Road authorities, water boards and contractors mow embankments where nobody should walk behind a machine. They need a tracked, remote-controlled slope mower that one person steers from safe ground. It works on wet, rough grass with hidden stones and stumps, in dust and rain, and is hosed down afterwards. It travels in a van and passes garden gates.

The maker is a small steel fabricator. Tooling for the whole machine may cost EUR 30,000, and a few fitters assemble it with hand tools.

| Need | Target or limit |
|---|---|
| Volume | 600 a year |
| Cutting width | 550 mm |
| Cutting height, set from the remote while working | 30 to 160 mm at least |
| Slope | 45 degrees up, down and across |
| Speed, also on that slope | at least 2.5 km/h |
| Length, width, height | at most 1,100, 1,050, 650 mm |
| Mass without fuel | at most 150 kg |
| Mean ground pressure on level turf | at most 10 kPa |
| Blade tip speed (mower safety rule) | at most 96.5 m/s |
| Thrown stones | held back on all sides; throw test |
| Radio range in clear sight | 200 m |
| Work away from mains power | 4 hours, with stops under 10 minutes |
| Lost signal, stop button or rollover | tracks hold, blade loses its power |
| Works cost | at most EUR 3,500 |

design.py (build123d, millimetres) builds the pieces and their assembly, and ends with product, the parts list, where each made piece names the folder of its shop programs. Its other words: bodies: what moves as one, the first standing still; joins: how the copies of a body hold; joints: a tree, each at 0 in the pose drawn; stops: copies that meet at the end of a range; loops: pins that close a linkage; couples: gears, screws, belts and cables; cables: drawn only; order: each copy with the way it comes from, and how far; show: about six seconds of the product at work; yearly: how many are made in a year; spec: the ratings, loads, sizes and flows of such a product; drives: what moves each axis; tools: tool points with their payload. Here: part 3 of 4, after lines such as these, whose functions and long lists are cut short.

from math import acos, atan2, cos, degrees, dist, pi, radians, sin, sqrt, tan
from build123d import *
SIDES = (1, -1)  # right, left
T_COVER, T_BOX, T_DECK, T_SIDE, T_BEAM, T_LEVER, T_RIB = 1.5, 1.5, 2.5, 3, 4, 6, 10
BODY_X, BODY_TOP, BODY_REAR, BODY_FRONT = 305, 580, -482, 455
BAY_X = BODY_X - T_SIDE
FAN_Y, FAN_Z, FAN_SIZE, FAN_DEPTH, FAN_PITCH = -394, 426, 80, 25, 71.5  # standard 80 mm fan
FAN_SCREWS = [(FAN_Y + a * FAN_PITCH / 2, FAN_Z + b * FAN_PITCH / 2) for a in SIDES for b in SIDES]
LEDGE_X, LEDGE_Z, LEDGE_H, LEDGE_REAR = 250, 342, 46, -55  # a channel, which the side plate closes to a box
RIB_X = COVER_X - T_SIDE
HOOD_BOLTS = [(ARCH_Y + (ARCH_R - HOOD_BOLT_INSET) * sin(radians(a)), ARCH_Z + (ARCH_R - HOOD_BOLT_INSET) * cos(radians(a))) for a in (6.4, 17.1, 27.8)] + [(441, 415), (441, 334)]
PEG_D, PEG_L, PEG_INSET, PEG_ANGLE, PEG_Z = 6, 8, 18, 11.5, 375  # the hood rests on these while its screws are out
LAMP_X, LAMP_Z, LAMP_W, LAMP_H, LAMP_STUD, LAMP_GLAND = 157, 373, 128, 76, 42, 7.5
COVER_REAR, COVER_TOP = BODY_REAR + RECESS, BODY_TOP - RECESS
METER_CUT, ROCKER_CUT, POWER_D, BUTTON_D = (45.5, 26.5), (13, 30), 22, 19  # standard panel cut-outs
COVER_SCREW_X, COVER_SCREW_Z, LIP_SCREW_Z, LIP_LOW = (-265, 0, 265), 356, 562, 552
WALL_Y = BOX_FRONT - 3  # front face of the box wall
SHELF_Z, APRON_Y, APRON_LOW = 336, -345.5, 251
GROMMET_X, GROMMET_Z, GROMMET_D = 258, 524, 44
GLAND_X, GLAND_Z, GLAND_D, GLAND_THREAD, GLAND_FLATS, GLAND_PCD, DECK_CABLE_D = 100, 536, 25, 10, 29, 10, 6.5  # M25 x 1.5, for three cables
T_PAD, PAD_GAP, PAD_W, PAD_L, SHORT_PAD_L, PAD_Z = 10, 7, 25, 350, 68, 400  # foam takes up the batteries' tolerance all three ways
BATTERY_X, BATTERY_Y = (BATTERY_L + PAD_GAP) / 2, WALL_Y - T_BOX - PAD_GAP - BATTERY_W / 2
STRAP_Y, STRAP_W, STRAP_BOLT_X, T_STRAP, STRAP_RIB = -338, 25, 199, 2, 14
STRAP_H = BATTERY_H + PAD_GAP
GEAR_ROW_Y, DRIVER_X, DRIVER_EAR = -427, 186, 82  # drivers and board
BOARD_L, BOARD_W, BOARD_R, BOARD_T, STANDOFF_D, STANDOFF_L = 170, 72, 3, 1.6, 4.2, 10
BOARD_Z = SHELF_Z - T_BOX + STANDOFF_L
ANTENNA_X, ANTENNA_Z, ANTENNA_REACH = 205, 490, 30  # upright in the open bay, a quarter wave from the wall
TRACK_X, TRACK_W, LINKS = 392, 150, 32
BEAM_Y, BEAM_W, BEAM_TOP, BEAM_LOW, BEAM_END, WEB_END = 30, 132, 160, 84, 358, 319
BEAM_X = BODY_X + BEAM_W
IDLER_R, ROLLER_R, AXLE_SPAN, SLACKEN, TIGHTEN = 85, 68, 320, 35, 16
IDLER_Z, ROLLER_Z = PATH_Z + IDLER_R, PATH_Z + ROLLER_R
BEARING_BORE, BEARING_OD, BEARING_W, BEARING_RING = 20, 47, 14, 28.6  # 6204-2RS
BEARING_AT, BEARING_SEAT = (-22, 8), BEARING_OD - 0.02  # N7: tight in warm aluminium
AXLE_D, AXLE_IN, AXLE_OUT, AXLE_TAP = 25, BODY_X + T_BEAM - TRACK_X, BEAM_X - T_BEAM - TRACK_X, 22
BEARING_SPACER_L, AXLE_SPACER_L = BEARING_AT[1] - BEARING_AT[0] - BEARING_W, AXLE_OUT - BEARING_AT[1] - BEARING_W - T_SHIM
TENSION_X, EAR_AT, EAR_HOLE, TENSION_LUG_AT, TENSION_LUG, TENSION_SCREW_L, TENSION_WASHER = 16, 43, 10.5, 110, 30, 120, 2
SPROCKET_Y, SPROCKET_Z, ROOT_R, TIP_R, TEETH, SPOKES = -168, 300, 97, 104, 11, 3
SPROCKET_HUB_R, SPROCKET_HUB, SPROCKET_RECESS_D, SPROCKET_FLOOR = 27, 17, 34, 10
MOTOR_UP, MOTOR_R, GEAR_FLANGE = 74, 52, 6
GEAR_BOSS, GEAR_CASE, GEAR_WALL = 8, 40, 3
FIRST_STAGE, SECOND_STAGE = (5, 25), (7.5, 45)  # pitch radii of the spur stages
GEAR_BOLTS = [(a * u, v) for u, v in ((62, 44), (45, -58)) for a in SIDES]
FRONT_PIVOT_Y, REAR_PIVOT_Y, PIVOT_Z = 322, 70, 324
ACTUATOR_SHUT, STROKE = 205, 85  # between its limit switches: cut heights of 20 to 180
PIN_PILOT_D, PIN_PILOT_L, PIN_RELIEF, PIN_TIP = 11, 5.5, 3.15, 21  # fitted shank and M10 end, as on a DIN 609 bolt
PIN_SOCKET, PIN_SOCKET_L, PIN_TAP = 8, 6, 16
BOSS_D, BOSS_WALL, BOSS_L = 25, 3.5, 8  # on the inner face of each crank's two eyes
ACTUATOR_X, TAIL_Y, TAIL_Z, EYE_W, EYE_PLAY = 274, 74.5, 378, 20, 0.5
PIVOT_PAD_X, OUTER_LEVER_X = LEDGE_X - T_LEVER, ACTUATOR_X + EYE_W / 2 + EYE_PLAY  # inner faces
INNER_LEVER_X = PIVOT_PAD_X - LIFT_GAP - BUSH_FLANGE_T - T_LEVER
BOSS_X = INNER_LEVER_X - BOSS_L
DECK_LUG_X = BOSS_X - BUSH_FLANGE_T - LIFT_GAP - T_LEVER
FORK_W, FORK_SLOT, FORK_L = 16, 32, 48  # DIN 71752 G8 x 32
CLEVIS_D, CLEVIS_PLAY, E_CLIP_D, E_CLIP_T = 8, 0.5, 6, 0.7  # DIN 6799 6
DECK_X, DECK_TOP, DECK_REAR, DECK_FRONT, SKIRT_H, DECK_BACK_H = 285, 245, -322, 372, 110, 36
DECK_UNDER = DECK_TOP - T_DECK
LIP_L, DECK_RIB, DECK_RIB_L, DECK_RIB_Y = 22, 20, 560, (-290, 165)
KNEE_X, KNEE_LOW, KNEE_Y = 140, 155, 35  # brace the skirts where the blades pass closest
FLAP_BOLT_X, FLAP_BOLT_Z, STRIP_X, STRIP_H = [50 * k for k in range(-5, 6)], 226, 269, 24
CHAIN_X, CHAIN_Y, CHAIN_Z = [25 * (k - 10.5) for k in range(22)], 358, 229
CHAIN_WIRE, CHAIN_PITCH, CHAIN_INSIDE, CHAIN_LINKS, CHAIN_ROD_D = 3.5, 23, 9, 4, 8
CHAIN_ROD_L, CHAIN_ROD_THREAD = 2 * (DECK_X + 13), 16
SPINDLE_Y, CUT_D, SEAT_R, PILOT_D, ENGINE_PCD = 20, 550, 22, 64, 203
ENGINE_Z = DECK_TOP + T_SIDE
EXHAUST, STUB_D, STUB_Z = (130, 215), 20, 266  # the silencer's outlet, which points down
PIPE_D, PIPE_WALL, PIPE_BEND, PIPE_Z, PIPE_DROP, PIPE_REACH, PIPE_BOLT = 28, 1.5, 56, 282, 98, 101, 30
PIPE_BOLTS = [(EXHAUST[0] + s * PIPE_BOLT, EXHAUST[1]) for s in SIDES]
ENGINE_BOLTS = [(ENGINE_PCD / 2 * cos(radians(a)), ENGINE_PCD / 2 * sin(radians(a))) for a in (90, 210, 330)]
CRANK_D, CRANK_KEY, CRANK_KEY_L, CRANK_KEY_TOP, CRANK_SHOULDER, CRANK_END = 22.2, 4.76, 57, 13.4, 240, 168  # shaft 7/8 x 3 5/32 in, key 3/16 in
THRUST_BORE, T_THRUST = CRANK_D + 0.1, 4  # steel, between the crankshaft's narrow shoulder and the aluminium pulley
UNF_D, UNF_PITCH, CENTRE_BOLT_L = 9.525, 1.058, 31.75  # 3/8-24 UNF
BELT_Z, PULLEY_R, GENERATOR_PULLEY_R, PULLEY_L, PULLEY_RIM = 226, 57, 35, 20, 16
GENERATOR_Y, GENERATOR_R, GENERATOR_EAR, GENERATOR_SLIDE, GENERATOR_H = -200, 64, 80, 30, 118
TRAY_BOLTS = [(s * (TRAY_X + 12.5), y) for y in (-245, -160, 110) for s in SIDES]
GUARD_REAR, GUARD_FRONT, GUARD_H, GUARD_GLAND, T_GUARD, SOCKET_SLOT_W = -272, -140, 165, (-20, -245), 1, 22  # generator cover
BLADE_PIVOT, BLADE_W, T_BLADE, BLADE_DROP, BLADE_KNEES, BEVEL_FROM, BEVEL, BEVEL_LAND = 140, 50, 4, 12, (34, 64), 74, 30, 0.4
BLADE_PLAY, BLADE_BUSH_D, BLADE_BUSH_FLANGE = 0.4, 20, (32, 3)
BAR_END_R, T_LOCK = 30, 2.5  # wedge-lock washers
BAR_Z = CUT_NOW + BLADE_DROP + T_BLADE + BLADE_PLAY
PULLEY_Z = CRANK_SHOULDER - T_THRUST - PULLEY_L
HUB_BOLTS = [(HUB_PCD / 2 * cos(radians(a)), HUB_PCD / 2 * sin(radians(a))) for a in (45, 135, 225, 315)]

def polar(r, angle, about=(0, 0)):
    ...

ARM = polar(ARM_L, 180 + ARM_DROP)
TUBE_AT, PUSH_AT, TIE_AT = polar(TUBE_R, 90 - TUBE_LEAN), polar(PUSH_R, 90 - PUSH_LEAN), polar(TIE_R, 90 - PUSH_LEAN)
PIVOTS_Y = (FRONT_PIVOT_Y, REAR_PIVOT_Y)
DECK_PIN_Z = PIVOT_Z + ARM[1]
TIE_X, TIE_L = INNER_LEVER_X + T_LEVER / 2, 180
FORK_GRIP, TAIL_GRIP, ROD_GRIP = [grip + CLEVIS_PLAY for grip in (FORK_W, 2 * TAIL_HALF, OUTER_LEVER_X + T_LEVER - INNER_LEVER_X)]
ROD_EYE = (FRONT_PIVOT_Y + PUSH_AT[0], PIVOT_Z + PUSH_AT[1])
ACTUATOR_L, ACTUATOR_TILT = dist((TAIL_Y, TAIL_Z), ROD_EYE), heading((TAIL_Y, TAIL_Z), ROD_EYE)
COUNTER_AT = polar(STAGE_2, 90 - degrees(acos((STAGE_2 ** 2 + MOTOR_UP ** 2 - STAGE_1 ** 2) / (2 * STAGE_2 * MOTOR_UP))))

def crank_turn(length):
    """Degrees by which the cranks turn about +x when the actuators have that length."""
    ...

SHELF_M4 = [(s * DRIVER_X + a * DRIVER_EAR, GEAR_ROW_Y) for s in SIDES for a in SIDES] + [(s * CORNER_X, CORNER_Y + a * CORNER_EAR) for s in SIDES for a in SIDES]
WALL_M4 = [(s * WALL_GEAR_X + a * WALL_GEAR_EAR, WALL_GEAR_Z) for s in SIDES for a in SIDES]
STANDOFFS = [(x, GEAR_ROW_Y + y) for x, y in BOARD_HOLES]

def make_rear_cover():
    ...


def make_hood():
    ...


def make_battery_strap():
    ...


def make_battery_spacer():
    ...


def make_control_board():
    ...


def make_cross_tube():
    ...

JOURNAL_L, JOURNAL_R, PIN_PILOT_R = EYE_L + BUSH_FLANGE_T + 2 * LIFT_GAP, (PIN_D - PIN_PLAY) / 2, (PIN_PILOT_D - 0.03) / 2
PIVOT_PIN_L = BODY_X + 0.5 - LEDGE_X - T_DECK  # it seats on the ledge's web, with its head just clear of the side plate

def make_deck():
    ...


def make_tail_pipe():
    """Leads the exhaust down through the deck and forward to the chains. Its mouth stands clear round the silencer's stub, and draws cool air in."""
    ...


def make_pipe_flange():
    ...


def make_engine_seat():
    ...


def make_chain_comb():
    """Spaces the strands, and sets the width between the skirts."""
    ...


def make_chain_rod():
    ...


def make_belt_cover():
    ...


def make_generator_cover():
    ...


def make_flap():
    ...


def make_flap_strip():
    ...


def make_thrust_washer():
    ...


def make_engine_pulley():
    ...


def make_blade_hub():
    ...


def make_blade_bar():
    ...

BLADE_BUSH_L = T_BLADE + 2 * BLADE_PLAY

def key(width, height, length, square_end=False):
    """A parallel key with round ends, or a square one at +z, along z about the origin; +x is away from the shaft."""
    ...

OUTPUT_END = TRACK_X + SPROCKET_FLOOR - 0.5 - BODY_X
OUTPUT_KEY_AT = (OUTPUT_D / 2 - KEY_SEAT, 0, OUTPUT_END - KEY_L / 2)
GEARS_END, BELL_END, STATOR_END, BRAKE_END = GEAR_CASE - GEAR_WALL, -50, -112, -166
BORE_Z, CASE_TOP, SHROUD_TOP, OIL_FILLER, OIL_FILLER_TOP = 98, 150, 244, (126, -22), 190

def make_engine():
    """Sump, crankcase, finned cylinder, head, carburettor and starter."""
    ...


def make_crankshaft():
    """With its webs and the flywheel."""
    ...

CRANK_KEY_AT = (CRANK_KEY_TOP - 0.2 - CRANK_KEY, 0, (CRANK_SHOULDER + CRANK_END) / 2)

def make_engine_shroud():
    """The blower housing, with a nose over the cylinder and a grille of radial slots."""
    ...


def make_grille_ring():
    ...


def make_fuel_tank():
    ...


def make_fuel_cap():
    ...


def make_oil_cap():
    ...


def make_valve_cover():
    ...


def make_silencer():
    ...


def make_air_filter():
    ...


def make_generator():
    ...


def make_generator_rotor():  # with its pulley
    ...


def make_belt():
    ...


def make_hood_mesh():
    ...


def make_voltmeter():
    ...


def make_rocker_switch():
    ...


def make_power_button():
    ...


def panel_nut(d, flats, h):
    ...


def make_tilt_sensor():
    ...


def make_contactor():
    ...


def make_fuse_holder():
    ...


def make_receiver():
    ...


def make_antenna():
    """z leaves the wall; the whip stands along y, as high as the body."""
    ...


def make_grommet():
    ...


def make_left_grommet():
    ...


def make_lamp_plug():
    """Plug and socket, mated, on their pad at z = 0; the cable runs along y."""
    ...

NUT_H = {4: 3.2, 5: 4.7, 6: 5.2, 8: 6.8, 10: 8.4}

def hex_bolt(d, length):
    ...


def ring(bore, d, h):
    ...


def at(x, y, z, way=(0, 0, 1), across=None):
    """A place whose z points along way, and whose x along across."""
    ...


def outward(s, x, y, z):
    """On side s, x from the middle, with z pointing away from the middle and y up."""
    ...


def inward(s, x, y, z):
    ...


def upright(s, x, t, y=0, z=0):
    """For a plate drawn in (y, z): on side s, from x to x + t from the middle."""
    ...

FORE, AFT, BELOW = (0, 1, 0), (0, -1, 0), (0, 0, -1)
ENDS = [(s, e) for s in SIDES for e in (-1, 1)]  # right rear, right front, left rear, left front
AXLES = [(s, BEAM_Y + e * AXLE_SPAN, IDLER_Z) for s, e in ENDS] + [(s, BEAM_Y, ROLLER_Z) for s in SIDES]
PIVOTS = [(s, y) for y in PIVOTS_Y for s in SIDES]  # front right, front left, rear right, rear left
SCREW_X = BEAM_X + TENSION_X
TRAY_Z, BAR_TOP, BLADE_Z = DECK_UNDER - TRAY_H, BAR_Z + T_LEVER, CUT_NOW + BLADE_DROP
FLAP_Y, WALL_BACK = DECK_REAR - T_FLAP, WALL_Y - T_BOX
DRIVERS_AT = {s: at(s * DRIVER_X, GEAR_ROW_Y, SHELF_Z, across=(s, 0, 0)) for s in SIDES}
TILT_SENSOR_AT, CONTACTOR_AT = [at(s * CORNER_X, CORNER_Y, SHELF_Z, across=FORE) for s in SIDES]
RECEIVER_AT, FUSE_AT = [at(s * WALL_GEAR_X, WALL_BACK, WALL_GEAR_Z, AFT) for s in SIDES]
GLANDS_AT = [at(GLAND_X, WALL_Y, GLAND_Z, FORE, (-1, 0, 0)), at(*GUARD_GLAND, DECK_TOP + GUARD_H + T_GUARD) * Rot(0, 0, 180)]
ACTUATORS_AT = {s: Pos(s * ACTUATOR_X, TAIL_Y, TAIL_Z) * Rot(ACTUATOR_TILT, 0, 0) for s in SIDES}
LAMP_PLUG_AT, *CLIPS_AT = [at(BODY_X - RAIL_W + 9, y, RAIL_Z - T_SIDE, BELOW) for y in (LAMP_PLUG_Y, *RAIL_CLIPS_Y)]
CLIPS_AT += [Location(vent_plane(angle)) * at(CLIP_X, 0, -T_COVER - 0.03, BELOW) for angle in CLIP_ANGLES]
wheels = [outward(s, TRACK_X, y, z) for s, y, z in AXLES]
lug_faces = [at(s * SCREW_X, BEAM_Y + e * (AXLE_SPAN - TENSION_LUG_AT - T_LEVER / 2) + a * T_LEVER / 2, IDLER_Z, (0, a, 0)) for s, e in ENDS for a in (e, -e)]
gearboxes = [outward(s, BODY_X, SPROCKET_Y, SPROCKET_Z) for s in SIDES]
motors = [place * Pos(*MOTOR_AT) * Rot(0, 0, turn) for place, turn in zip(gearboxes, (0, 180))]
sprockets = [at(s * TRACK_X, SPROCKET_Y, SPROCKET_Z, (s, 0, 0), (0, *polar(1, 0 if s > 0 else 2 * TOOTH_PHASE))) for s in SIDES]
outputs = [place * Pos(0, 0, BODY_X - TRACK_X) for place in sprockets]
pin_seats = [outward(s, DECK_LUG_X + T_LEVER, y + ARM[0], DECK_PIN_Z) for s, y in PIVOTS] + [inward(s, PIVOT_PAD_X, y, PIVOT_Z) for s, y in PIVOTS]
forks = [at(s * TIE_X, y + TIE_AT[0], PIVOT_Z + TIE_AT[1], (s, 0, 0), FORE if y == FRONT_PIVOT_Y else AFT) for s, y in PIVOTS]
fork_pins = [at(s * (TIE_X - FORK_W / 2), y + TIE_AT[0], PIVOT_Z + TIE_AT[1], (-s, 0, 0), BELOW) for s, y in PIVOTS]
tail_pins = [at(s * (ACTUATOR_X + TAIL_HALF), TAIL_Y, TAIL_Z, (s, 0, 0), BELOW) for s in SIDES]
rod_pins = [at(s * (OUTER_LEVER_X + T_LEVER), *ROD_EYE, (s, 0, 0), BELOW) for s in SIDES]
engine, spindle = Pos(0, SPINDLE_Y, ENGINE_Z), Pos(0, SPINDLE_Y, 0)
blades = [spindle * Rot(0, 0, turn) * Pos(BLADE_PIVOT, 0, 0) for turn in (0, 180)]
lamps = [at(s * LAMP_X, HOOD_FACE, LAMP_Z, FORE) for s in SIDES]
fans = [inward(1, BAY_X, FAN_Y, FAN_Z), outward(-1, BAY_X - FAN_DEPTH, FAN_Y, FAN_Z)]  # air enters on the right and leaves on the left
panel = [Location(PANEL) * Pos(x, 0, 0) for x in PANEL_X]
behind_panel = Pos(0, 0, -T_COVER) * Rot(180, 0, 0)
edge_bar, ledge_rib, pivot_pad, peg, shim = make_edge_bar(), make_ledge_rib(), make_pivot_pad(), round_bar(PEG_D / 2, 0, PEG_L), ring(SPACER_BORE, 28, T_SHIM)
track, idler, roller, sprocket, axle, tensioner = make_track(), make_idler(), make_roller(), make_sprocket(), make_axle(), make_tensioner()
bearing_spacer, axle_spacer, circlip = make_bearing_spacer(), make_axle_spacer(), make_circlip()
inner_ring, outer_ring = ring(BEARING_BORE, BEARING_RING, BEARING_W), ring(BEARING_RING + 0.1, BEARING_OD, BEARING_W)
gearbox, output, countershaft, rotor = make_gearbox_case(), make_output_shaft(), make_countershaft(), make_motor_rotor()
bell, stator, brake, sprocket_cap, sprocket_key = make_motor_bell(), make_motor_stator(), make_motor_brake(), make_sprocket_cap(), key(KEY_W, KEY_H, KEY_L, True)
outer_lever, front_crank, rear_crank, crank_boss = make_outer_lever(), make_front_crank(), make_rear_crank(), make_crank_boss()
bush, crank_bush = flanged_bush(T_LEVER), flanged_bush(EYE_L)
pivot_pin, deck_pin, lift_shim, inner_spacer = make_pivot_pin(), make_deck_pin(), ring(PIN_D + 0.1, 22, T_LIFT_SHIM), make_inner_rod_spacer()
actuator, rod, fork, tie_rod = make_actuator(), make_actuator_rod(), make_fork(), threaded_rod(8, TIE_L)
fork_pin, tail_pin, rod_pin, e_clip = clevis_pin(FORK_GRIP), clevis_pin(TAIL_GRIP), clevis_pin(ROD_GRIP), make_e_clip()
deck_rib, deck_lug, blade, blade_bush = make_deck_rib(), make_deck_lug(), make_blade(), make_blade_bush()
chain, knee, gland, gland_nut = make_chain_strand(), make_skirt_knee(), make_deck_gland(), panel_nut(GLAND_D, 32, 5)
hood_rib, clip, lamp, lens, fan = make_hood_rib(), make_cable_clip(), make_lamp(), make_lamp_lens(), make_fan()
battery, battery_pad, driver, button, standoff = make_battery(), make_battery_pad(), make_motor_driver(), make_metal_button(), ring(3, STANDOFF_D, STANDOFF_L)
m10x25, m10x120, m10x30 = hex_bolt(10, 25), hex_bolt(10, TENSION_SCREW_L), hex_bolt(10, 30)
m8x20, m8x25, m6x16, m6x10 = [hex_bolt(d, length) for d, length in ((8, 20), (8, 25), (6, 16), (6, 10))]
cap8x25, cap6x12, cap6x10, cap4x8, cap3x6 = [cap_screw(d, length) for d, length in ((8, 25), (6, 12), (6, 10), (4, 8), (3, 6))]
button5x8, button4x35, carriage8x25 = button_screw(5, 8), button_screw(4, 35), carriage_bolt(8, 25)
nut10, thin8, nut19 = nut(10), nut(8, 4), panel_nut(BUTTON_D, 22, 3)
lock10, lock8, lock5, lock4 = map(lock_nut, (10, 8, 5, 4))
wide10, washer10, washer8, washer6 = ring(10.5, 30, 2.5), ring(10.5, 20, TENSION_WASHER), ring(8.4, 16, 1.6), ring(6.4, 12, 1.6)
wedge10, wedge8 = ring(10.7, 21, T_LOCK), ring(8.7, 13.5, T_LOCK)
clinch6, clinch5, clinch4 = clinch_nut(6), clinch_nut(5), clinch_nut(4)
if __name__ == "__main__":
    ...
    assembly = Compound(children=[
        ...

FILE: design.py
        *[at(x, COVER_REAR + T_COVER + T_BOX, COVER_SCREW_Z, FORE) * clinch5 for x in COVER_SCREW_X],  # Floor nut
        *[at(x, WALL_BACK, LIP_SCREW_Z, AFT) * clinch5 for x in COVER_SCREW_X],  # Lip nut
        *[at(x, y, SHELF_Z - T_BOX, BELOW) * clinch4 for x, y in SHELF_M4],  # Module nut
        *[at(x, WALL_Y, z, FORE) * clinch4 for x, z in WALL_M4],  # Module nut
        *[at(s * STRAP_BOLT_X, STRAP_Y, SHELF_Z - T_BOX, BELOW) * clinch6 for s in SIDES],  # Strap nut
        *[Pos(x, y, SHELF_Z - T_BOX) * standoff for x, y in STANDOFFS],  # Standoff

        *[Pos(s * TRACK_X, 0, 0) * track for s in SIDES],  # Track
        *[place * idler for place in wheels[:4]],  # Idler
        *[place * roller for place in wheels[4:]],  # Roller
        *[place * axle for place in wheels],  # Axle
        *[place * Pos(0, 0, z) * outer_ring for place in wheels for z in BEARING_AT],  # Bearing outer ring
        *[place * Pos(0, 0, z) * inner_ring for place in wheels for z in BEARING_AT],  # Bearing inner ring
        *[place * Pos(0, 0, BEARING_AT[0] + BEARING_W) * bearing_spacer for place in wheels],  # Bearing spacer
        *[place * Pos(0, 0, BEARING_AT[1] + BEARING_W + 0.05) * circlip for place in wheels],  # Circlip
        *[place * Pos(0, 0, BEARING_AT[1] + BEARING_W) * shim for place in wheels],  # Axle shim
        *[place * Pos(0, 0, AXLE_OUT - AXLE_SPACER_L) * axle_spacer for place in wheels],  # Axle spacer
        *[at(s * BEAM_X, BEAM_Y + e * AXLE_SPAN, IDLER_Z, (s, 0, 0), (0, -e, 0)) * tensioner for s, e in ENDS],  # Tensioner
        *[at(s * SCREW_X, BEAM_Y + e * (AXLE_SPAN - EAR_AT + T_BEAM), IDLER_Z, (0, e, 0), (0, 0, 1)) * m10x120 for s, e in ENDS],  # Tension screw
        *[place * washer10 for place in lug_faces],  # Tension washer
        *[place * Pos(0, 0, TENSION_WASHER) * nut10 for place in lug_faces],  # Tension nut
        *[outward(s, BEAM_X + T_BEAM * (z == IDLER_Z), y, z) * wide10 for s, y, z in AXLES],  # Axle washer
        *[inward(s, BODY_X, y, z) * wide10 for s, y, z in AXLES],  # Axle washer
        *[outward(s, BEAM_X + T_BEAM * (z == IDLER_Z) + 2.5, y, z) * m10x25 for s, y, z in AXLES],  # Axle bolt
        *[inward(s, BODY_X - 2.5, y, z) * m10x25 for s, y, z in AXLES],  # Axle bolt

        *[place * gearbox for place in gearboxes],  # Gearbox case
        *[place * output for place in outputs],  # Output shaft
        *[place * Pos(*COUNTER_AT) * countershaft for place in gearboxes],  # Countershaft
        *[place * rotor for place in motors],  # Motor rotor
        *[place * bell for place in motors],  # Motor bell
        *[place * stator for place in motors],  # Motor stator
        *[place * brake for place in motors],  # Motor brake
        *[place * Pos(*p, GEAR_BOSS) * washer8 for place in gearboxes for p in GEAR_BOLTS],  # Gearmotor washer
        *[place * Pos(*p, GEAR_BOSS + 1.6) * cap8x25 for place in gearboxes for p in GEAR_BOLTS],  # Gearmotor screw
        *[place * Pos(*p, -T_SIDE) * Rot(180, 0, 0) * lock8 for place in gearboxes for p in GEAR_BOLTS],  # Gearmotor nut
        *[place * Pos(*OUTPUT_KEY_AT) * sprocket_key for place in outputs],  # Sprocket key
        *[place * sprocket for place in sprockets],  # Sprocket
        *[place * Pos(0, 0, SPROCKET_FLOOR) * sprocket_cap for place in sprockets],  # Sprocket cap
        *[place * Pos(0, 0, SPROCKET_FLOOR + T_LEVER) * cap8x25 for place in sprockets],  # Sprocket screw

        *[upright(s, OUTER_LEVER_X, T_LEVER, FRONT_PIVOT_Y, PIVOT_Z) * outer_lever for s in SIDES],  # Outer lever
        *[upright(s, INNER_LEVER_X, T_LEVER, FRONT_PIVOT_Y, PIVOT_Z) * front_crank for s in SIDES],  # Front crank
        *[upright(s, INNER_LEVER_X, T_LEVER, REAR_PIVOT_Y, PIVOT_Z) * rear_crank for s in SIDES],  # Rear crank
        Pos(0, FRONT_PIVOT_Y + TUBE_AT[0], PIVOT_Z + TUBE_AT[1]) * make_cross_tube(),  # Cross tube-1
        *[Pos(s * (BOSS_X + BOSS_L / 2), y + u, PIVOT_Z + v) * crank_boss for u, v in ((0, 0), ARM) for s, y in PIVOTS],  # Crank boss
        *[outward(s, INNER_LEVER_X + T_LEVER, y, PIVOT_Z) * crank_bush for s, y in PIVOTS],  # Crank bush
        *[inward(s, BOSS_X, y + ARM[0], DECK_PIN_Z) * crank_bush for s, y in PIVOTS],  # Crank bush
        *[outward(s, OUTER_LEVER_X + T_LEVER, FRONT_PIVOT_Y, PIVOT_Z) * bush for s in SIDES],  # Pivot bush
        *[outward(s, LEDGE_X + T_DECK + PIVOT_PIN_L, y, PIVOT_Z) * pivot_pin for s, y in PIVOTS],  # Pivot pin
        *[place * Pos(0, 0, JOURNAL_L) * deck_pin for place in pin_seats],  # Deck pin
        *[place * lift_shim for place in pin_seats],  # Lift shim
        *[inward(s, DECK_LUG_X, y + ARM[0], DECK_PIN_Z) * wedge10 for s, y in PIVOTS],  # Pin washer
        *[inward(s, DECK_LUG_X - T_LOCK, y + ARM[0], DECK_PIN_Z) * nut10 for s, y in PIVOTS],  # Pin nut
        *[place * fork for place in forks],  # Fork
        *[at(s * TIE_X, sum(PIVOTS_Y) / 2 + TIE_AT[0] + TIE_L / 2, PIVOT_Z + TIE_AT[1], FORE) * tie_rod for s in SIDES],  # Tie rod
        *[place * Pos(-FORK_L, 0, 0) * Rot(0, -90, 0) * thin8 for place in forks],  # Tie rod nut
        *[place * fork_pin for place in fork_pins],  # Fork pin
        *[place * actuator for place in ACTUATORS_AT.values()],  # Actuator
        *[place * Pos(0, ACTUATOR_L, 0) * rod for place in ACTUATORS_AT.values()],  # Actuator rod
        *[place * tail_pin for place in tail_pins],  # Tail pin
        *[place * rod_pin for place in rod_pins],  # Rod pin
        *[place * Pos(0, 0, -grip - E_CLIP_T) * e_clip for places, grip in ((fork_pins, FORK_GRIP), (tail_pins, TAIL_GRIP), (rod_pins, ROD_GRIP)) for place in places],  # E-clip
        *[outward(s, INNER_LEVER_X + T_LEVER, *ROD_EYE) * inner_spacer for s in SIDES],  # Inner rod spacer

        Location() * make_deck(),  # Deck-1
        *[Pos(0, y, DECK_UNDER - DECK_RIB / 2) * deck_rib for y in DECK_RIB_Y],  # Deck rib
        *[upright(s, DECK_LUG_X, T_LEVER, y + ARM[0], DECK_PIN_Z) * deck_lug for s, y in PIVOTS],  # Deck lug
        *[at(0, SPINDLE_Y + a * KNEE_Y + s * T_DECK / 2, 0, (0, -s, 0), (s, 0, 0)) * knee for s in SIDES for a in SIDES],  # Skirt knee
        Pos(0, SPINDLE_Y, DECK_TOP) * make_engine_seat(),  # Engine seat-1
        at(0, CHAIN_Y - CHAIN_ROD_D / 2 - 1, DECK_UNDER, AFT) * make_chain_comb(),  # Chain comb-1
        *[Pos(x, CHAIN_Y, CHAIN_Z + CHAIN_ROD_D / 2) * chain for x in CHAIN_X],  # Chain strand
        Pos(0, CHAIN_Y, CHAIN_Z) * make_chain_rod(),  # Chain rod-1
        *[outward(s, DECK_X, CHAIN_Y, CHAIN_Z) * washer8 for s in SIDES],  # Chain rod washer
        *[outward(s, DECK_X + 1.6, CHAIN_Y, CHAIN_Z) * lock8 for s in SIDES],  # Chain rod nut
        at(0, DECK_REAR, 0, AFT) * make_flap(),  # Flap-1
        at(0, FLAP_Y, FLAP_BOLT_Z, AFT) * make_flap_strip(),  # Flap strip-1
        *[at(x, FLAP_Y - T_DECK, FLAP_BOLT_Z, AFT) * m6x16 for x in FLAP_BOLT_X],  # Flap bolt
        *[at(x, DECK_REAR + T_DECK, FLAP_BOLT_Z, FORE) * clinch6 for x in FLAP_BOLT_X],  # Flap nut
        engine * make_engine(),  # Engine-1
        engine * make_crankshaft(),  # Crankshaft-1
        engine * make_engine_shroud(),  # Engine shroud-1
        engine * make_grille_ring(),  # Grille ring-1
        engine * make_fuel_tank(),  # Fuel tank-1
        engine * Pos(-84, -102, SHROUD_TOP - 6) * make_fuel_cap(),  # Fuel cap-1
        engine * Pos(*OIL_FILLER, OIL_FILLER_TOP) * make_oil_cap(),  # Oil cap-1
        engine * make_valve_cover(),  # Valve cover-1
        engine * make_silencer(),  # Silencer-1
        engine * make_air_filter(),  # Air filter-1
        Pos(*EXHAUST, PIPE_Z) * make_tail_pipe(),  # Tail pipe-1
        Pos(*EXHAUST, DECK_UNDER - T_COVER) * make_pipe_flange(),  # Pipe flange-1
        *[Pos(*p, DECK_TOP) * clinch6 for p in PIPE_BOLTS],  # Pipe nut
        *[at(*p, DECK_UNDER - T_COVER, BELOW) * m6x10 for p in PIPE_BOLTS],  # Pipe bolt
        *[spindle * at(*p, DECK_UNDER, BELOW) * wedge8 for p in ENGINE_BOLTS],  # Engine washer
        *[spindle * at(*p, DECK_UNDER - T_LOCK, BELOW) * m8x25 for p in ENGINE_BOLTS],  # Engine bolt
        Pos(0, GENERATOR_Y, DECK_TOP) * make_generator(),  # Generator-1
        Pos(0, GENERATOR_Y, DECK_TOP) * make_generator_rotor(),  # Generator rotor-1
        *[at(s * GENERATOR_EAR, GENERATOR_Y, DECK_UNDER, BELOW) * carriage8x25 for s in SIDES],  # Generator bolt
        *[Pos(s * GENERATOR_EAR, GENERATOR_Y, DECK_TOP + 10) * washer8 for s in SIDES],  # Generator washer
        *[Pos(s * GENERATOR_EAR, GENERATOR_Y, DECK_TOP + 11.6) * lock8 for s in SIDES],  # Generator nut

        Pos(0, 0, BELT_Z) * make_belt(),  # Belt-1
        Pos(0, 0, TRAY_Z) * make_belt_cover(),  # Belt cover-1
        Pos(0, 0, DECK_TOP) * make_generator_cover(),  # Generator cover-1
        *[at(*p, DECK_UNDER - T_COVER, BELOW) * clinch6 for p in TRAY_BOLTS],  # Belt cover nut
        *[Pos(x, y, DECK_TOP + T_GUARD * (y < GUARD_FRONT)) * m6x10 for x, y in TRAY_BOLTS],  # Belt cover bolt
        spindle * Pos(0, 0, CRANK_SHOULDER - T_THRUST) * make_thrust_washer(),  # Thrust washer-1
        spindle * Pos(*CRANK_KEY_AT) * key(CRANK_KEY, CRANK_KEY, CRANK_KEY_L),  # Crank key-1
        spindle * Pos(0, 0, PULLEY_Z) * make_engine_pulley(),  # Engine pulley-1
        spindle * Pos(0, 0, BAR_TOP) * make_blade_hub(),  # Blade hub-1
        spindle * Pos(0, 0, BAR_Z) * make_blade_bar(),  # Blade bar-1
        *[spindle * at(*p, BAR_Z, BELOW) * wedge8 for p in HUB_BOLTS],  # Hub washer
        *[spindle * at(*p, BAR_Z - T_LOCK, BELOW) * m8x20 for p in HUB_BOLTS],  # Hub bolt
        spindle * at(0, 0, BAR_Z, BELOW) * ring(10.3, 16.6, T_LOCK),  # Centre washer-1
        spindle * at(0, 0, BAR_Z - T_LOCK, BELOW) * hex_bolt(UNF_D, CENTRE_BOLT_L),  # Centre bolt-1
        *[place * Pos(0, 0, BLADE_Z) * blade for place in blades],  # Blade
        *[place * Pos(0, 0, BAR_Z - BLADE_BUSH_L) * blade_bush for place in blades],  # Blade bush
        *[place * at(0, 0, BAR_Z - BLADE_BUSH_L - BLADE_BUSH_FLANGE[1], BELOW) * m10x30 for place in blades],  # Blade bolt
        *[place * Pos(0, 0, BAR_TOP) * lock10 for place in blades],  # Blade nut

        *[place * fan for place in fans],  # Fan
        *[outward(s, BODY_X, *p) * button4x35 for s in SIDES for p in FAN_SCREWS],  # Fan screw
        *[inward(s, BAY_X - FAN_DEPTH, *p) * lock4 for s in SIDES for p in FAN_SCREWS],  # Fan nut
        at(GROMMET_X, WALL_Y, GROMMET_Z, FORE, (-1, 0, 0)) * make_grommet(),  # Grommet-1
        at(-GROMMET_X, WALL_Y, GROMMET_Z, FORE, (-1, 0, 0)) * make_left_grommet(),  # Left grommet-1
        *[place * gland for place in GLANDS_AT],  # Deck gland
        *[place * at(0, 0, -t, BELOW) * gland_nut for place, t in zip(GLANDS_AT, (T_BOX, T_GUARD))],  # Gland nut
        *[Pos(s * BATTERY_X, BATTERY_Y, SHELF_Z) * battery for s in SIDES],  # Battery
        at(0, WALL_BACK, PAD_Z, AFT) * battery_pad,  # Battery pad-1
        at(0, STRAP_Y, SHELF_Z + STRAP_H, BELOW) * battery_pad,  # Battery pad-2
        inward(1, PAD_GAP / 2, BATTERY_Y, PAD_Z) * make_battery_spacer(),  # Battery spacer-1
        Pos(0, STRAP_Y, SHELF_Z) * make_battery_strap(),  # Battery strap-1
        *[Pos(s * STRAP_BOLT_X, STRAP_Y, SHELF_Z + T_STRAP) * cap6x10 for s in SIDES],  # Strap screw
        *[place * driver for place in DRIVERS_AT.values()],  # Motor driver
        CONTACTOR_AT * make_contactor(),  # Contactor-1
        TILT_SENSOR_AT * make_tilt_sensor(),  # Tilt sensor-1
        FUSE_AT * make_fuse_holder(),  # Fuse holder-1
        RECEIVER_AT * make_receiver(),  # Receiver-1
        *[Pos(x, y, SHELF_Z + 3) * cap4x8 for x, y in SHELF_M4],  # Module screw
        *[at(x, WALL_BACK - 3, z, AFT) * cap4x8 for x, z in WALL_M4],  # Module screw
        at(ANTENNA_X, WALL_Y, ANTENNA_Z, FORE, (-1, 0, 0)) * make_antenna(),  # Antenna-1
        at(ANTENNA_X, WALL_BACK, ANTENNA_Z, AFT) * panel_nut(6.35, 8, 2),  # Antenna nut-1
        Pos(0, GEAR_ROW_Y, BOARD_Z) * make_control_board(),  # Control board-1
        *[Pos(x, y, BOARD_Z + BOARD_T) * cap3x6 for x, y in STANDOFFS],  # Board screw

        Location() * make_rear_cover(),  # Rear cover-1
        panel[0] * make_voltmeter(),  # Voltmeter-1
        panel[1] * make_rocker_switch(),  # Light switch-1
        panel[2] * make_power_button(),  # Power button-1
        panel[3] * button,  # Start button-1
        panel[4] * button,  # Stop button-1
        panel[5] * button,  # Circuit breaker-1
        panel[2] * behind_panel * panel_nut(POWER_D, 25, 5),  # Power button nut-1
        *[place * behind_panel * nut19 for place in panel[3:]],  # Button nut
        *[at(x, COVER_REAR, COVER_SCREW_Z, AFT) * button5x8 for x in COVER_SCREW_X],  # Cover screw
        *[at(x, WALL_Y + T_COVER, LIP_SCREW_Z, FORE) * button5x8 for x in COVER_SCREW_X],  # Cover screw
        Location() * make_hood(),  # Hood-1
        *[upright(s, RIB_X, T_SIDE) * hood_rib for s in SIDES],  # Hood rib
        Location() * make_hood_mesh(),  # Hood mesh-1
        *[place * clip for place in CLIPS_AT],  # Cable clip
        LAMP_PLUG_AT * make_lamp_plug(),  # Lamp plug-1
        *[inward(s, RIB_X, *p) * clinch6 for s in SIDES for p in HOOD_BOLTS],  # Hood nut
        *[outward(s, BODY_X, *p) * washer6 for s in SIDES for p in HOOD_BOLTS],  # Hood washer
        *[outward(s, BODY_X + 1.6, *p) * cap6x12 for s in SIDES for p in HOOD_BOLTS],  # Hood screw
        *[place * lamp for place in lamps],  # Lamp
        *[place * lens for place in lamps],  # Lamp lens
        *[place * at(a * LAMP_STUD, 0, -T_COVER, BELOW) * lock5 for place in lamps for a in SIDES],  # Lamp nut
    ])


# ---- Product ----

RED, BLACK, ZINC, YELLOW_ZINC = "#cf1c14 paint", "black paint", "zinc steel", "#c9a545 zinc steel"
S235, S355, DC01, FREE_CUTTING = "mild steel S235", "structural steel S355", "steel DC01", "free-cutting steel 11SMnPb30"
GEARMOTOR = "brushless DC motor 24 V 500 W 2130 rpm with Hall sensors, spring-applied brake and 30:1 spur gearbox"
ENGINE = "vertical-shaft OHV petrol engine 224 cc 6.62 kW with tank, spark-arresting silencer, governor, automatic choke, fuel shut-off solenoid and 24 V starter motor"
GENERATOR = "self-exciting alternator 28 V 55 A 1500 W with its own fan, rectifier and regulator, and SPZ pulley"
ACTUATOR = f"linear actuator 24 V 60 W, 1000 N, holding 2500 N at rest, {STROKE} mm stroke, {ACTUATOR_SHUT} mm shut, self-locking lead screw with limit switches"
BEARING = "deep groove ball bearing 6204-2RS C3, 20 x 47 x 14, sealed"
PATCH = " with locking patch"  # polyamide, DIN 267-28
LAMP = "sealed LED lamp 24 V 6 W, 128 x 76, two M5 studs"


def made(material, finish, *names, **more):
    return {name: {"folder": name.lower().replace(" ", "_"), "material": material, "finish": finish, **more} for name in names}


def bought(what, *names, **more):
    return {name: {"bought": what, **more} for name in names}


def thread(male, d, pitch, start, end):
    return {"male": male, "d": d, "pitch": pitch, "from": list(start), "to": list(end)}


def some(name, *numbers):
    return [f"{name}-{n}" for n in numbers]


def each(name, count):
    return some(name, *range(1, count + 1))


def one(*names, n=1):
    return [f"{name}-{n}" for name in names]


PIECES = {
    **made(S355, RED, "Right side plate", "Left side plate", "Track beam", "Front gusset", "Rear gusset", "Tension lug", "Right ledge", "Left ledge", "Actuator lug",
           "Front member", "Rear apron", "Edge bar", "Hood rib", "Ledge rib", "Pivot pad"),
    **made(DC01, RED, "Box shell", "Battery rail", "Rear cover", "Hood", "Generator cover"),
    **made(S235, BLACK, "Deck", "Deck rib", "Skirt knee", "Engine seat", "Chain comb", "Flap strip", "Tensioner", "Outer lever", "Front crank", "Rear crank", "Cross tube", "Sprocket cap"),
    **made(DC01, BLACK, "Belt cover", "Battery strap"),
    **made(FREE_CUTTING, ZINC, "Bearing spacer", "Axle spacer", "Inner rod spacer"),
    **made("steel C45", ZINC, "Pivot pin", threads=[thread(False, 10, 1.5, (0, 0, -PIVOT_PIN_L), (0, 0, PIN_TAP - PIVOT_PIN_L))]),
    **made("steel C45", ZINC, "Deck pin", threads=[thread(True, 10, 1.5, (0, 0, -JOURNAL_L - PIN_TIP), (0, 0, -JOURNAL_L - PIN_PILOT_L - PIN_RELIEF))]),
    **made("steel C45", ZINC, "Blade hub"),
    **made("steel C45", ZINC, "Chain rod", threads=[thread(True, 8, 1.25, (s * CHAIN_ROD_L / 2, 0, 0), (s * (CHAIN_ROD_L / 2 - CHAIN_ROD_THREAD), 0, 0)) for s in SIDES]),
    **made("steel C45", ZINC, "Axle", threads=[thread(False, 10, 1.5, (0, 0, z), (0, 0, z + way * AXLE_TAP)) for z, way in ((AXLE_OUT - 1, -1), (AXLE_IN, 1))]),
    **made("aluminium A356", "#2e2e2e paint", "Idler", "Roller"),
    **made("ductile iron", BLACK, "Sprocket"),
    **made("aluminium 6061-T6", "aluminium", "Engine pulley"),
    **made(S355, BLACK, "Blade bar", "Deck lug"),
    **made("wear steel 450 HB", BLACK, "Blade"),
    **made("alloy steel 42CrMo4", ZINC, "Blade bush", "Thrust washer"),
    **made(S235, BLACK, "Tail pipe", "Pipe flange"),  # in heat-resistant paint, like the silencer
    **made("rubber NR", "#3c402c rubber", "Flap"),
    **made("foam", "black rubber", "Battery pad", "Battery spacer"),
    **made("FR4", "green plastic", "Control board"),
    **made(S235, BLACK, "Crank boss"),

    **bought("rubber track 150 x 64 x 32 with steel cords and cores", "Track", finish="#262823 rubber", material="rubber", grams=8500),
    **bought(BEARING, "Bearing outer ring", material="bearing steel 100Cr6", finish="steel", grams=72),
    **bought(BEARING, "Bearing inner ring", material="bearing steel 100Cr6", finish="steel", grams=34),
    **bought("circlip DIN 472 47 x 1.75", "Circlip", material="spring steel", finish="blackened steel", grams=7, flexible=True),
    **bought(GEARMOTOR, "Gearbox case", material="aluminium", finish="#66686c paint", grams=900),
    **bought(GEARMOTOR, "Output shaft", material="steel", finish="steel", grams=900, threads=[thread(False, 8, 1.25, (0, 0, OUTPUT_END), (0, 0, OUTPUT_END - 22))]),
    **bought(GEARMOTOR, "Countershaft", material="steel", finish="steel", grams=250),
    **bought(GEARMOTOR, "Motor rotor", material="steel", finish="steel", grams=900),
    **bought(GEARMOTOR, "Motor bell", material="aluminium", finish=BLACK, grams=250),
    **bought(GEARMOTOR, "Motor stator", material="aluminium", finish="aluminium", grams=1400),
    **bought(GEARMOTOR, "Motor brake", material="aluminium", finish=BLACK, grams=600),
    **bought("parallel key DIN 6885 AB 8 x 7 x 45", "Sprocket key", material="steel", finish="steel", grams=19),
    **bought("parallel key 3/16 x 3/16 x 2 1/4 in", "Crank key", material="steel", finish="steel", grams=10),
    **bought("sintered bronze flanged bush 16 x 20 x 8", "Pivot bush", material="sintered bronze", finish="bronze", grams=8),
    **bought("sintered bronze flanged bush 16 x 20 x 16", "Crank bush", material="sintered bronze", finish="bronze", grams=14),
    **bought("fork end DIN 71752 G8 x 32", "Fork", material="steel", finish=YELLOW_ZINC, grams=55, threads=[thread(False, 8, 1.25, (-FORK_L, 0, 0), (-FORK_SLOT, 0, 0))]),
    **bought(ACTUATOR, "Actuator", material="aluminium", finish="aluminium", grams=850),
    **bought(ACTUATOR, "Actuator rod", material="stainless steel", finish="chrome", grams=150),
    **bought(ENGINE, "Engine", material="aluminium", finish="#3a3a3a paint", grams=6500, threads=[thread(False, 8, 1.25, (*p, 0), (*p, 24)) for p in ENGINE_BOLTS]),
    **bought(ENGINE, "Crankshaft", material="steel", finish="steel", grams=4700, threads=[thread(False, UNF_D, UNF_PITCH, (0, 0, CRANK_END - ENGINE_Z), (0, 0, CRANK_END - ENGINE_Z + 34))]),
    **bought(ENGINE, "Engine shroud", material="PA6", finish="black plastic", grams=800),
    **bought(ENGINE, "Grille ring", material="PA6", finish="red plastic", grams=80),
    **bought(ENGINE, "Fuel tank", material="HDPE", finish="red plastic", grams=400),
    **bought(ENGINE, "Fuel cap", material="PA6", finish="black plastic", grams=25),
    **bought(ENGINE, "Oil cap", material="PA6", finish="yellow plastic", grams=20),
    **bought(ENGINE, "Valve cover", material="aluminium", finish="aluminium", grams=150),
    **bought(ENGINE, "Silencer", material="steel", finish=BLACK, grams=900),
    **bought(ENGINE, "Air filter", material="PP", finish="black plastic", grams=350),
    **bought(GENERATOR, "Generator", material="aluminium", finish="aluminium", grams=2900),
    **bought(GENERATOR, "Generator rotor", material="steel", finish="steel", grams=1300),
    **bought("V-belt SPZ 722", "Belt", material="rubber", finish="black rubber", grams=55),
    **bought("long-link chain 3.5 x 23, four links, zinc plated", "Chain strand", material="steel", finish=ZINC, grams=20),
    **bought("woven steel mesh, 1.5 mm aperture, cut to size", "Hood mesh", material="steel", finish=RED, grams=170),
    **bought(LAMP, "Lamp", material="PC", finish="#d8d8dc plastic", grams=120, threads=[thread(True, 5, 0.8, (s * LAMP_STUD, 0, 0), (s * LAMP_STUD, 0, -12)) for s in SIDES]),
    **bought(LAMP, "Lamp lens", material="PC", finish="#e8404c plastic", grams=30),
    **bought("fan 80 x 80 x 25, 24 V 2 W", "Fan", material="PBT", finish="black plastic", grams=80),
    **bought("sealed two-pole plug and socket 3 A on a self-adhesive holder", "Lamp plug", material="PA6", finish="black plastic", grams=4),
    **bought("split four-way cable grommet for a 44 mm hole", "Grommet", material="rubber EPDM", finish="black rubber", grams=16),
    **bought("split three-way cable grommet for a 44 mm hole", "Left grommet", material="rubber EPDM", finish="black rubber", grams=16),
    **bought("cable gland M25 x 1.5 with an insert for three 6.5 mm cables", "Deck gland", material="PA6", finish="black plastic", grams=16,
             threads=[thread(True, GLAND_D, 1.5, (0, 0, 0), (0, 0, -GLAND_THREAD))]),
    **bought("gland nut M25 x 1.5", "Gland nut", material="PA6", finish="black plastic", grams=2.5, threads=[thread(False, GLAND_D, 1.5, (0, 0, 0), (0, 0, 5))]),
    **bought("self-adhesive cable clip for 5 mm", "Cable clip", material="PA6", finish="black plastic", grams=0.8),
    **bought("sealed lead-acid battery 12 V 18 Ah, AGM starter type 51913, for charging by an alternator", "Battery", material="ABS", finish="black plastic", grams=5000),
    **bought("potted brushless motor driver IP65, 24 V, limited to 40 A, with brake output", "Motor driver", material="aluminium", finish="aluminium", grams=380),
    **bought("potted tilt sensor IP67, 5 V 0.1 W, with pitch output and a 2 A switch that opens past 55 degrees any way", "Tilt sensor", material="PA6", finish="black plastic", grams=60),
    **bought("sealed contactor IP65, 24 V coil 3 W, 100 A", "Contactor", material="PA6", finish="black plastic", grams=260),
    **bought("fuse box with 80 A and 70 A MIDI fuses and a 15 A blade fuse", "Fuse holder", material="PA6", finish="black plastic", grams=110),
    **bought("sealed radio receiver IP65, 2.4 GHz 5 V 0.3 W, six channels, serial output with failsafe", "Receiver", material="ABS", finish="black plastic", grams=20),
    **bought("half-wave elbow antenna 2.4 GHz, SMA bulkhead", "Antenna", material="ABS", finish="black plastic", grams=14, threads=[thread(True, 6.35, 0.706, (0, 0, 0), (0, 0, -11))]),
    **bought("SMA nut 1/4-36", "Antenna nut", material="brass", finish="brass", grams=0.4, threads=[thread(False, 6.35, 0.706, (0, 0, 0), (0, 0, 2))]),
    **bought("snap-in panel voltmeter and hour meter 24 V 0.2 W", "Voltmeter", material="ABS", finish="#6f766c plastic", grams=20),
    **bought("snap-in rocker switch 24 V 10 A", "Light switch", material="PA6", finish="#6a2a24 plastic", grams=10),
    **bought("latching push button switch 22 mm, 24 V 10 A, green", "Power button", material="PC", finish="#0c9a44 plastic", grams=25, threads=[thread(True, POWER_D, 1, (0, 0, 0), (0, 0, -16))]),
    **{name: {"bought": what, "material": "stainless steel", "finish": "chrome", "grams": 22, "threads": [thread(True, BUTTON_D, 1, (0, 0, 0), (0, 0, -14))]} for name, what in (
        ("Start button", "metal push button switch 19 mm, 24 V 3 A, normally open"), ("Stop button", "latching metal push button switch 19 mm, 24 V 3 A, normally closed"),
        ("Circuit breaker", "push-to-reset circuit breaker 19 mm, 24 V 10 A"))},
    **bought("panel nut M22 x 1", "Power button nut", material="PA6", finish="black plastic", grams=2, threads=[thread(False, POWER_D, 1, (0, 0, 0), (0, 0, 5))]),
    **bought("panel nut M19 x 1", "Button nut", material="brass", finish="chrome", grams=3, threads=[thread(False, BUTTON_D, 1, (0, 0, 0), (0, 0, 3))]),

    # Screws and rods are class 8.8; the welded tension screws are 5.6 and unplated
    **bought("hexagon bolt 3/8-24 UNF x 1 1/4 in, grade 8", "Centre bolt", material="steel", finish="blackened steel", grams=26, threads=[thread(True, UNF_D, UNF_PITCH, (0, 0, 0), (0, 0, -CENTRE_BOLT_L))]),
    **bought("ISO4017 M10x25" + PATCH, "Axle bolt", finish=YELLOW_ZINC), **bought("ISO4017 M10x120", "Tension screw", finish=BLACK), **bought("ISO4017 M10x30", "Blade bolt"),
    **bought("ISO4017 M8x20", "Hub bolt"), **bought("ISO4017 M8x25", "Engine bolt"), **bought("ISO4017 M6x16" + PATCH, "Flap bolt", finish=YELLOW_ZINC),
    **bought("ISO4017 M6x10" + PATCH, "Belt cover bolt", "Pipe bolt"),
    **bought("ISO4762 M8x25", "Gearmotor screw", finish=ZINC), **bought("ISO4762 M8x25" + PATCH, "Sprocket screw", finish=ZINC),
    **bought("ISO4762 M6x12" + PATCH, "Hood screw", finish=YELLOW_ZINC),
    **bought("ISO4762 M6x10" + PATCH, "Strap screw"), **bought("ISO4762 M4x8" + PATCH, "Module screw"), **bought("ISO4762 M3x6" + PATCH, "Board screw"),
    **bought("ISO7380 M5x8" + PATCH, "Cover screw", finish=ZINC), **bought("ISO7380 M4x35", "Fan screw", finish=ZINC),
    **bought("carriage bolt with short square neck, ISO 8678 M8 x 25", "Generator bolt", material="steel", finish=ZINC, grams=15, threads=[thread(True, 8, 1.25, (0, 0, -3), (0, 0, -25))]),
    **bought(f"ROD M8x{TIE_L}", "Tie rod"),
    **{name: {"bought": f"grooved clevis pin {CLEVIS_D} mm, grip {grip:g}, C45", "material": "steel C45", "finish": YELLOW_ZINC, "grams": round(5 + 0.39 * grip)}
       for name, grip in (("Fork pin", FORK_GRIP), ("Tail pin", TAIL_GRIP), ("Rod pin", ROD_GRIP))},
    **bought(f"DIN6799 {E_CLIP_D}", "E-clip"),
    **bought(f"weld pin ISO 13918 UT {PEG_D} x {PEG_L}", "Hood peg", material="steel", finish=RED, grams=1.8),
    **bought("ISO4032 M10", "Tension nut", finish="blackened steel"), **bought("ISO4032 M10", "Pin nut"), **bought("ISO4035 M8", "Tie rod nut"), **bought("ISO7040 M10", "Blade nut"),
    **bought("ISO7040 M8", "Gearmotor nut", "Generator nut", "Chain rod nut"),
    **bought("ISO7040 M5", "Lamp nut"), **bought("ISO10511 M4", "Fan nut"),
    **bought("ISO7089 M10", "Tension washer"), **bought("ISO7089 M8", "Gearmotor washer", "Generator washer", "Chain rod washer"), **bought("ISO7089 M6", "Hood washer"),
    **bought("wide wedge-lock washer pair M10, DIN 25201-4", "Pin washer", material="steel", finish=ZINC, grams=4.5),
    **bought("wedge-lock washer pair M8, DIN 25201-4", "Engine washer", "Hub washer", material="steel", finish=ZINC, grams=1.5),
    **bought("wedge-lock washer pair 3/8 in", "Centre washer", material="steel", finish=ZINC, grams=2.3),
    **bought("shim washer DIN 988 20 x 28 x 0.5", "Axle shim", material="steel", finish="steel", grams=1.2),
    **bought("shim washer DIN 988 16 x 22 x 1.5", "Lift shim", material="steel", finish="steel", grams=2.1),
    **bought("large washer ISO 7093 M10", "Axle washer", material="steel", finish=YELLOW_ZINC, grams=12),
    **bought("CLINCH M6", "Belt cover nut", "Hood nut", "Strap nut", "Flap nut", "Pipe nut"), **bought("CLINCH M5", "Floor nut", "Lip nut"), **bought("CLINCH M4", "Module nut"),
    **bought("STANDOFF M3x10", "Standoff"),
}

HANDS = ("right", "left")
WHEEL_NAMES = [f"{HANDS[s < 0]} {'front' if e > 0 else 'rear'} idler" for s, e in ENDS] + [f"{hand} roller" for hand in HANDS]
WHEEL_COPIES = each("Idler", 4) + each("Roller", 2)
SLIDER_NAMES = [name.replace("idler", "axle") for name in WHEEL_NAMES[:4]]
NUT_NAMES = [name.replace("idler", nut) for name in WHEEL_NAMES[:4] for nut in ("push nut", "lock nut")]
GEARMOTOR_PARTS = ("Gearbox case", "Output shaft", "Countershaft", "Motor rotor", "Motor bell", "Motor stator", "Motor brake")
ENGINE_PARTS = ("Engine", "Engine shroud", "Grille ring", "Fuel tank", "Fuel cap", "Oil cap", "Valve cover", "Silencer", "Air filter")
pair = lambda name, n: some(name, 2 * n - 1, 2 * n)

BODIES = {
    "frame": [],
    **{name: [copy, *pair("Bearing outer ring", n), f"Circlip-{n}"] for n, (name, copy) in enumerate(zip(WHEEL_NAMES, WHEEL_COPIES), 1)},
    **{name: [*one("Axle", "Bearing spacer", "Axle shim", "Axle spacer", "Tensioner", "Tension screw", n=n), *pair("Bearing inner ring", n), *some("Axle washer", n, n + 6), *some("Axle bolt", n, n + 6)]
       for n, name in enumerate(SLIDER_NAMES, 1)},
    **{name: [f"Tension nut-{n}"] for n, name in enumerate(NUT_NAMES, 1)},
    **{f"{hand} {name}": copies for n, hand in enumerate(HANDS, 1) for name, copies in {
        "sprocket": one("Output shaft", "Sprocket", "Sprocket key", "Sprocket cap", "Sprocket screw", n=n),
        "countershaft": one("Countershaft", n=n),
        "rotor": one("Motor rotor", n=n),
        "rear crank": [f"Rear crank-{n}", *some("Crank boss", n + 2, n + 6), *some("Crank bush", n + 2, n + 6)],
        "tie rod": [f"Tie rod-{n}", *[copy for name in ("Fork", "Tie rod nut", "Fork pin", "E-clip") for copy in some(name, n, n + 2)]],
        "actuator": one("Actuator", n=n),
        "actuator rod": one("Actuator rod", n=n),
        "blade": one("Blade", n=n)}.items()},
    "front crank": ["Cross tube-1", *some("Crank boss", 1, 2, 5, 6), *some("Crank bush", 1, 2, 5, 6), *some("E-clip", 7, 8),
                    *[copy for name in ("Outer lever", "Front crank", "Pivot bush", "Rod pin", "Inner rod spacer") for copy in each(name, 2)]],
    "deck": [*one("Deck", "Engine seat", "Chain comb", "Chain rod", "Flap", "Flap strip", "Generator", "Belt", "Belt cover", "Generator cover", "Tail pipe", "Pipe flange", *ENGINE_PARTS),
             *each("Deck rib", 2), *[copy for name in ("Skirt knee", "Deck lug", "Deck pin", "Lift shim", "Pin washer", "Pin nut") for copy in each(name, 4)],
             *one("Deck gland", "Gland nut", n=2), *each("Pipe nut", 2), *each("Pipe bolt", 2),
             *each("Chain strand", len(CHAIN_X)), *each("Chain rod washer", 2), *each("Chain rod nut", 2), *each("Flap bolt", 11), *each("Flap nut", 11), *each("Engine washer", 3), *each("Engine bolt", 3),
             *each("Generator bolt", 2), *each("Generator washer", 2), *each("Generator nut", 2), *each("Belt cover nut", 6), *each("Belt cover bolt", 6)],
    "spindle": [*one("Crankshaft", "Thrust washer", "Crank key", "Engine pulley", "Blade hub", "Blade bar", "Centre washer", "Centre bolt"), *each("Hub washer", 4), *each("Hub bolt", 4),
                *each("Blade bush", 2), *each("Blade bolt", 2), *each("Blade nut", 2)],
    "generator rotor": ["Generator rotor-1"],
}

ACROSS, UPWARD = [1, 0, 0], [0, 0, 1]
LIFT_RANGE = [round(crank_turn(ACTUATOR_SHUT + out), 1) for out in (STROKE, 0)]
ROD_RANGE = [round(ACTUATOR_SHUT + out - ACTUATOR_L, 1) for out in (0, STROKE)]
SLOT_RANGE = [-SLACKEN - 0.5, TIGHTEN + 0.5]
M10_PITCH = 1.5
PUSH_NUT_TURNS = round((TENSION_LUG_AT - EAR_AT - TENSION_WASHER - NUT_H[10]) / M10_PITCH * 360)
LOCK_NUT_TURNS = round((EAR_AT - T_BEAM + TENSION_SCREW_L - TENSION_LUG_AT - T_LEVER - TENSION_WASHER) / M10_PITCH * 360)


def hinge(name, on, point, axis=ACROSS, moves=None, **more):
    return {"name": name, "type": "hinge", "on": on, "moves": moves or name, "at": list(point), "axis": list(axis), **more}


def slide(name, on, point, axis, travel, **more):
    return {"name": name, "type": "slide", "on": on, "moves": name, "at": list(point), "axis": list(axis), "range": travel, **more}


JOINTS = [
    hinge("lift", "frame", (0, FRONT_PIVOT_Y, PIVOT_Z), moves="front crank", range=LIFT_RANGE),
    hinge("deck", "front crank", (0, FRONT_PIVOT_Y + ARM[0], DECK_PIN_Z), range=[-LIFT_RANGE[1], -LIFT_RANGE[0]]),
    hinge("spindle", "deck", (0, SPINDLE_Y, ENGINE_Z), BELOW),  # clockwise from above
    hinge("generator rotor", "deck", (0, GENERATOR_Y, DECK_TOP), BELOW),  # the generator also slides in its slots to tension the belt
    *[joint for s, hand in zip(SIDES, HANDS) for joint in (
        hinge(f"{hand} sprocket", "frame", (s * TRACK_X, SPROCKET_Y, SPROCKET_Z), (-1, 0, 0)),
        hinge(f"{hand} countershaft", "frame", (s * (BODY_X + 25), SPROCKET_Y + s * COUNTER_AT[0], SPROCKET_Z + COUNTER_AT[1]), (-1, 0, 0)),
        hinge(f"{hand} rotor", "frame", (s * (BODY_X + BELL_END), SPROCKET_Y, SPROCKET_Z + MOTOR_UP), (-1, 0, 0)),
        hinge(f"{hand} roller", "frame", (s * TRACK_X, BEAM_Y, ROLLER_Z), (-1, 0, 0)),
        hinge(f"{hand} rear crank", "frame", (s * TIE_X, REAR_PIVOT_Y, PIVOT_Z), range=LIFT_RANGE),
        hinge(f"{hand} tie rod", "front crank", (s * TIE_X, FRONT_PIVOT_Y + TIE_AT[0], PIVOT_Z + TIE_AT[1]), range=[-LIFT_RANGE[1], -LIFT_RANGE[0]]),
        hinge(f"{hand} actuator", "frame", (s * ACTUATOR_X, TAIL_Y, TAIL_Z), range=[-2, 2]),
        slide(f"{hand} actuator rod", f"{hand} actuator", (s * ACTUATOR_X, *ROD_EYE), (0, *polar(1, ACTUATOR_TILT)), ROD_RANGE),
        hinge(f"{hand} blade", "spindle", (s * BLADE_PIVOT, SPINDLE_Y, BLADE_Z), UPWARD, holds_by="load"))],
    *[joint for n, (s, e) in enumerate(ENDS) for joint in (
        slide(SLIDER_NAMES[n], "frame", (s * TRACK_X, BEAM_Y + e * AXLE_SPAN, IDLER_Z), (0, e, 0), SLOT_RANGE, holds_by=[f"Tensioner-{n + 1}", f"Track beam-{1 + (s < 0)}"],
              after={NUT_NAMES[2 * n]: PUSH_NUT_TURNS, NUT_NAMES[2 * n + 1]: round((TIGHTEN + 2) / M10_PITCH * 360)}),
        *[hinge(name, SLIDER_NAMES[n], (s * SCREW_X, BEAM_Y + e * (AXLE_SPAN - TENSION_LUG_AT), IDLER_Z), (0, way, 0), type="screw", pitch=M10_PITCH, range=[0, turns], **more)
          for name, way, turns, more in ((NUT_NAMES[2 * n], e, PUSH_NUT_TURNS, {}), (NUT_NAMES[2 * n + 1], -e, LOCK_NUT_TURNS, {"comes_out": True}))],
        hinge(WHEEL_NAMES[n], SLIDER_NAMES[n], (s * TRACK_X, BEAM_Y + e * AXLE_SPAN, IDLER_Z), (-1, 0, 0)))],
]

LOOPS = [loop for s, hand in zip(SIDES, HANDS) for loop in (
    {"between": [f"{hand} rear crank", "deck"], "at": [s * TIE_X, REAR_PIVOT_Y + ARM[0], DECK_PIN_Z], "axis": ACROSS},
    {"between": [f"{hand} tie rod", f"{hand} rear crank"], "at": [s * TIE_X, REAR_PIVOT_Y + TIE_AT[0], PIVOT_Z + TIE_AT[1]], "axis": ACROSS},
    {"between": [f"{hand} actuator rod", "front crank"], "at": [s * ACTUATOR_X, *ROD_EYE], "axis": ACROSS})]

STEP_1, STEP_2 = FIRST_STAGE[1] / FIRST_STAGE[0], SECOND_STAGE[1] / SECOND_STAGE[0]
COUPLES = [
    {"follows": "generator rotor", "drive": "spindle", "between": ["Generator rotor-1", "Engine pulley-1"], "belt": "Belt-1"},
    *[couple for n, hand in enumerate(HANDS, 1) for couple in (
        {"follows": f"{hand} countershaft", "drive": f"{hand} sprocket", "ratio": -STEP_2, "between": one("Countershaft", "Output shaft", n=n), "unit": True},
        {"follows": f"{hand} rotor", "drive": f"{hand} countershaft", "ratio": -STEP_1, "between": one("Motor rotor", "Countershaft", n=n), "unit": True})],
    *[{"follows": name, "drive": f"{HANDS[s < 0]} sprocket", "between": [copy, f"Sprocket-{1 + (s < 0)}"], "belt": f"Track-{1 + (s < 0)}"}
      for name, copy, (s, y, z) in zip(WHEEL_NAMES, WHEEL_COPIES, AXLES)],
]

# Track: 500 W at 2130 rpm and 24.5 A is 2.24 N m; by 30 at 92% it is 62 N m at 71 rpm, and 100 N m at the drivers' limit of 40 A.
#   11 links of 64 mm a turn give 3.0 km/h; a slope of 45 degrees asks 60 N m.
#   The key's flank bears 40 MPa at 62 N m, and 65 at 100.
# Slope: banks of 45 degrees are mown across, or with the box uphill; standing that way, it tips at 52 degrees or more.
#   With its hood uphill it tips at 47 (deck low) to 39 (deck high). So the controller ramps every start and stop over 1.5 s,
#   holds 1 km/h once the tilt sensor reads 20 degrees hood up, and at 30 only lets it back down.
# Lift: the deck asks 525 N of each actuator, and the tracks' full pull against a stump 1900 N at rest. It runs free 3 mm of rod past either limit switch.
DRIVES = [
    {"joint": "spindle", "by": ["Engine-1", "Crankshaft-1"], "rated": 14, "peak": 15, "speed": 18000},
    *[drive for n, hand in enumerate(HANDS, 1) for drive in (
        {"joint": f"{hand} sprocket", "by": one("Motor stator", "Motor rotor", n=n), "rated": 62, "peak": 100, "speed": 426, "brake": True},
        {"joint": f"{hand} actuator rod", "by": one("Actuator", "Actuator rod", n=n), "rated": 1000, "peak": 1000, "speed": 10, "brake": True})],
]


def joined(how, to, *copies):
    return [[copy, to, how] for copy in copies]
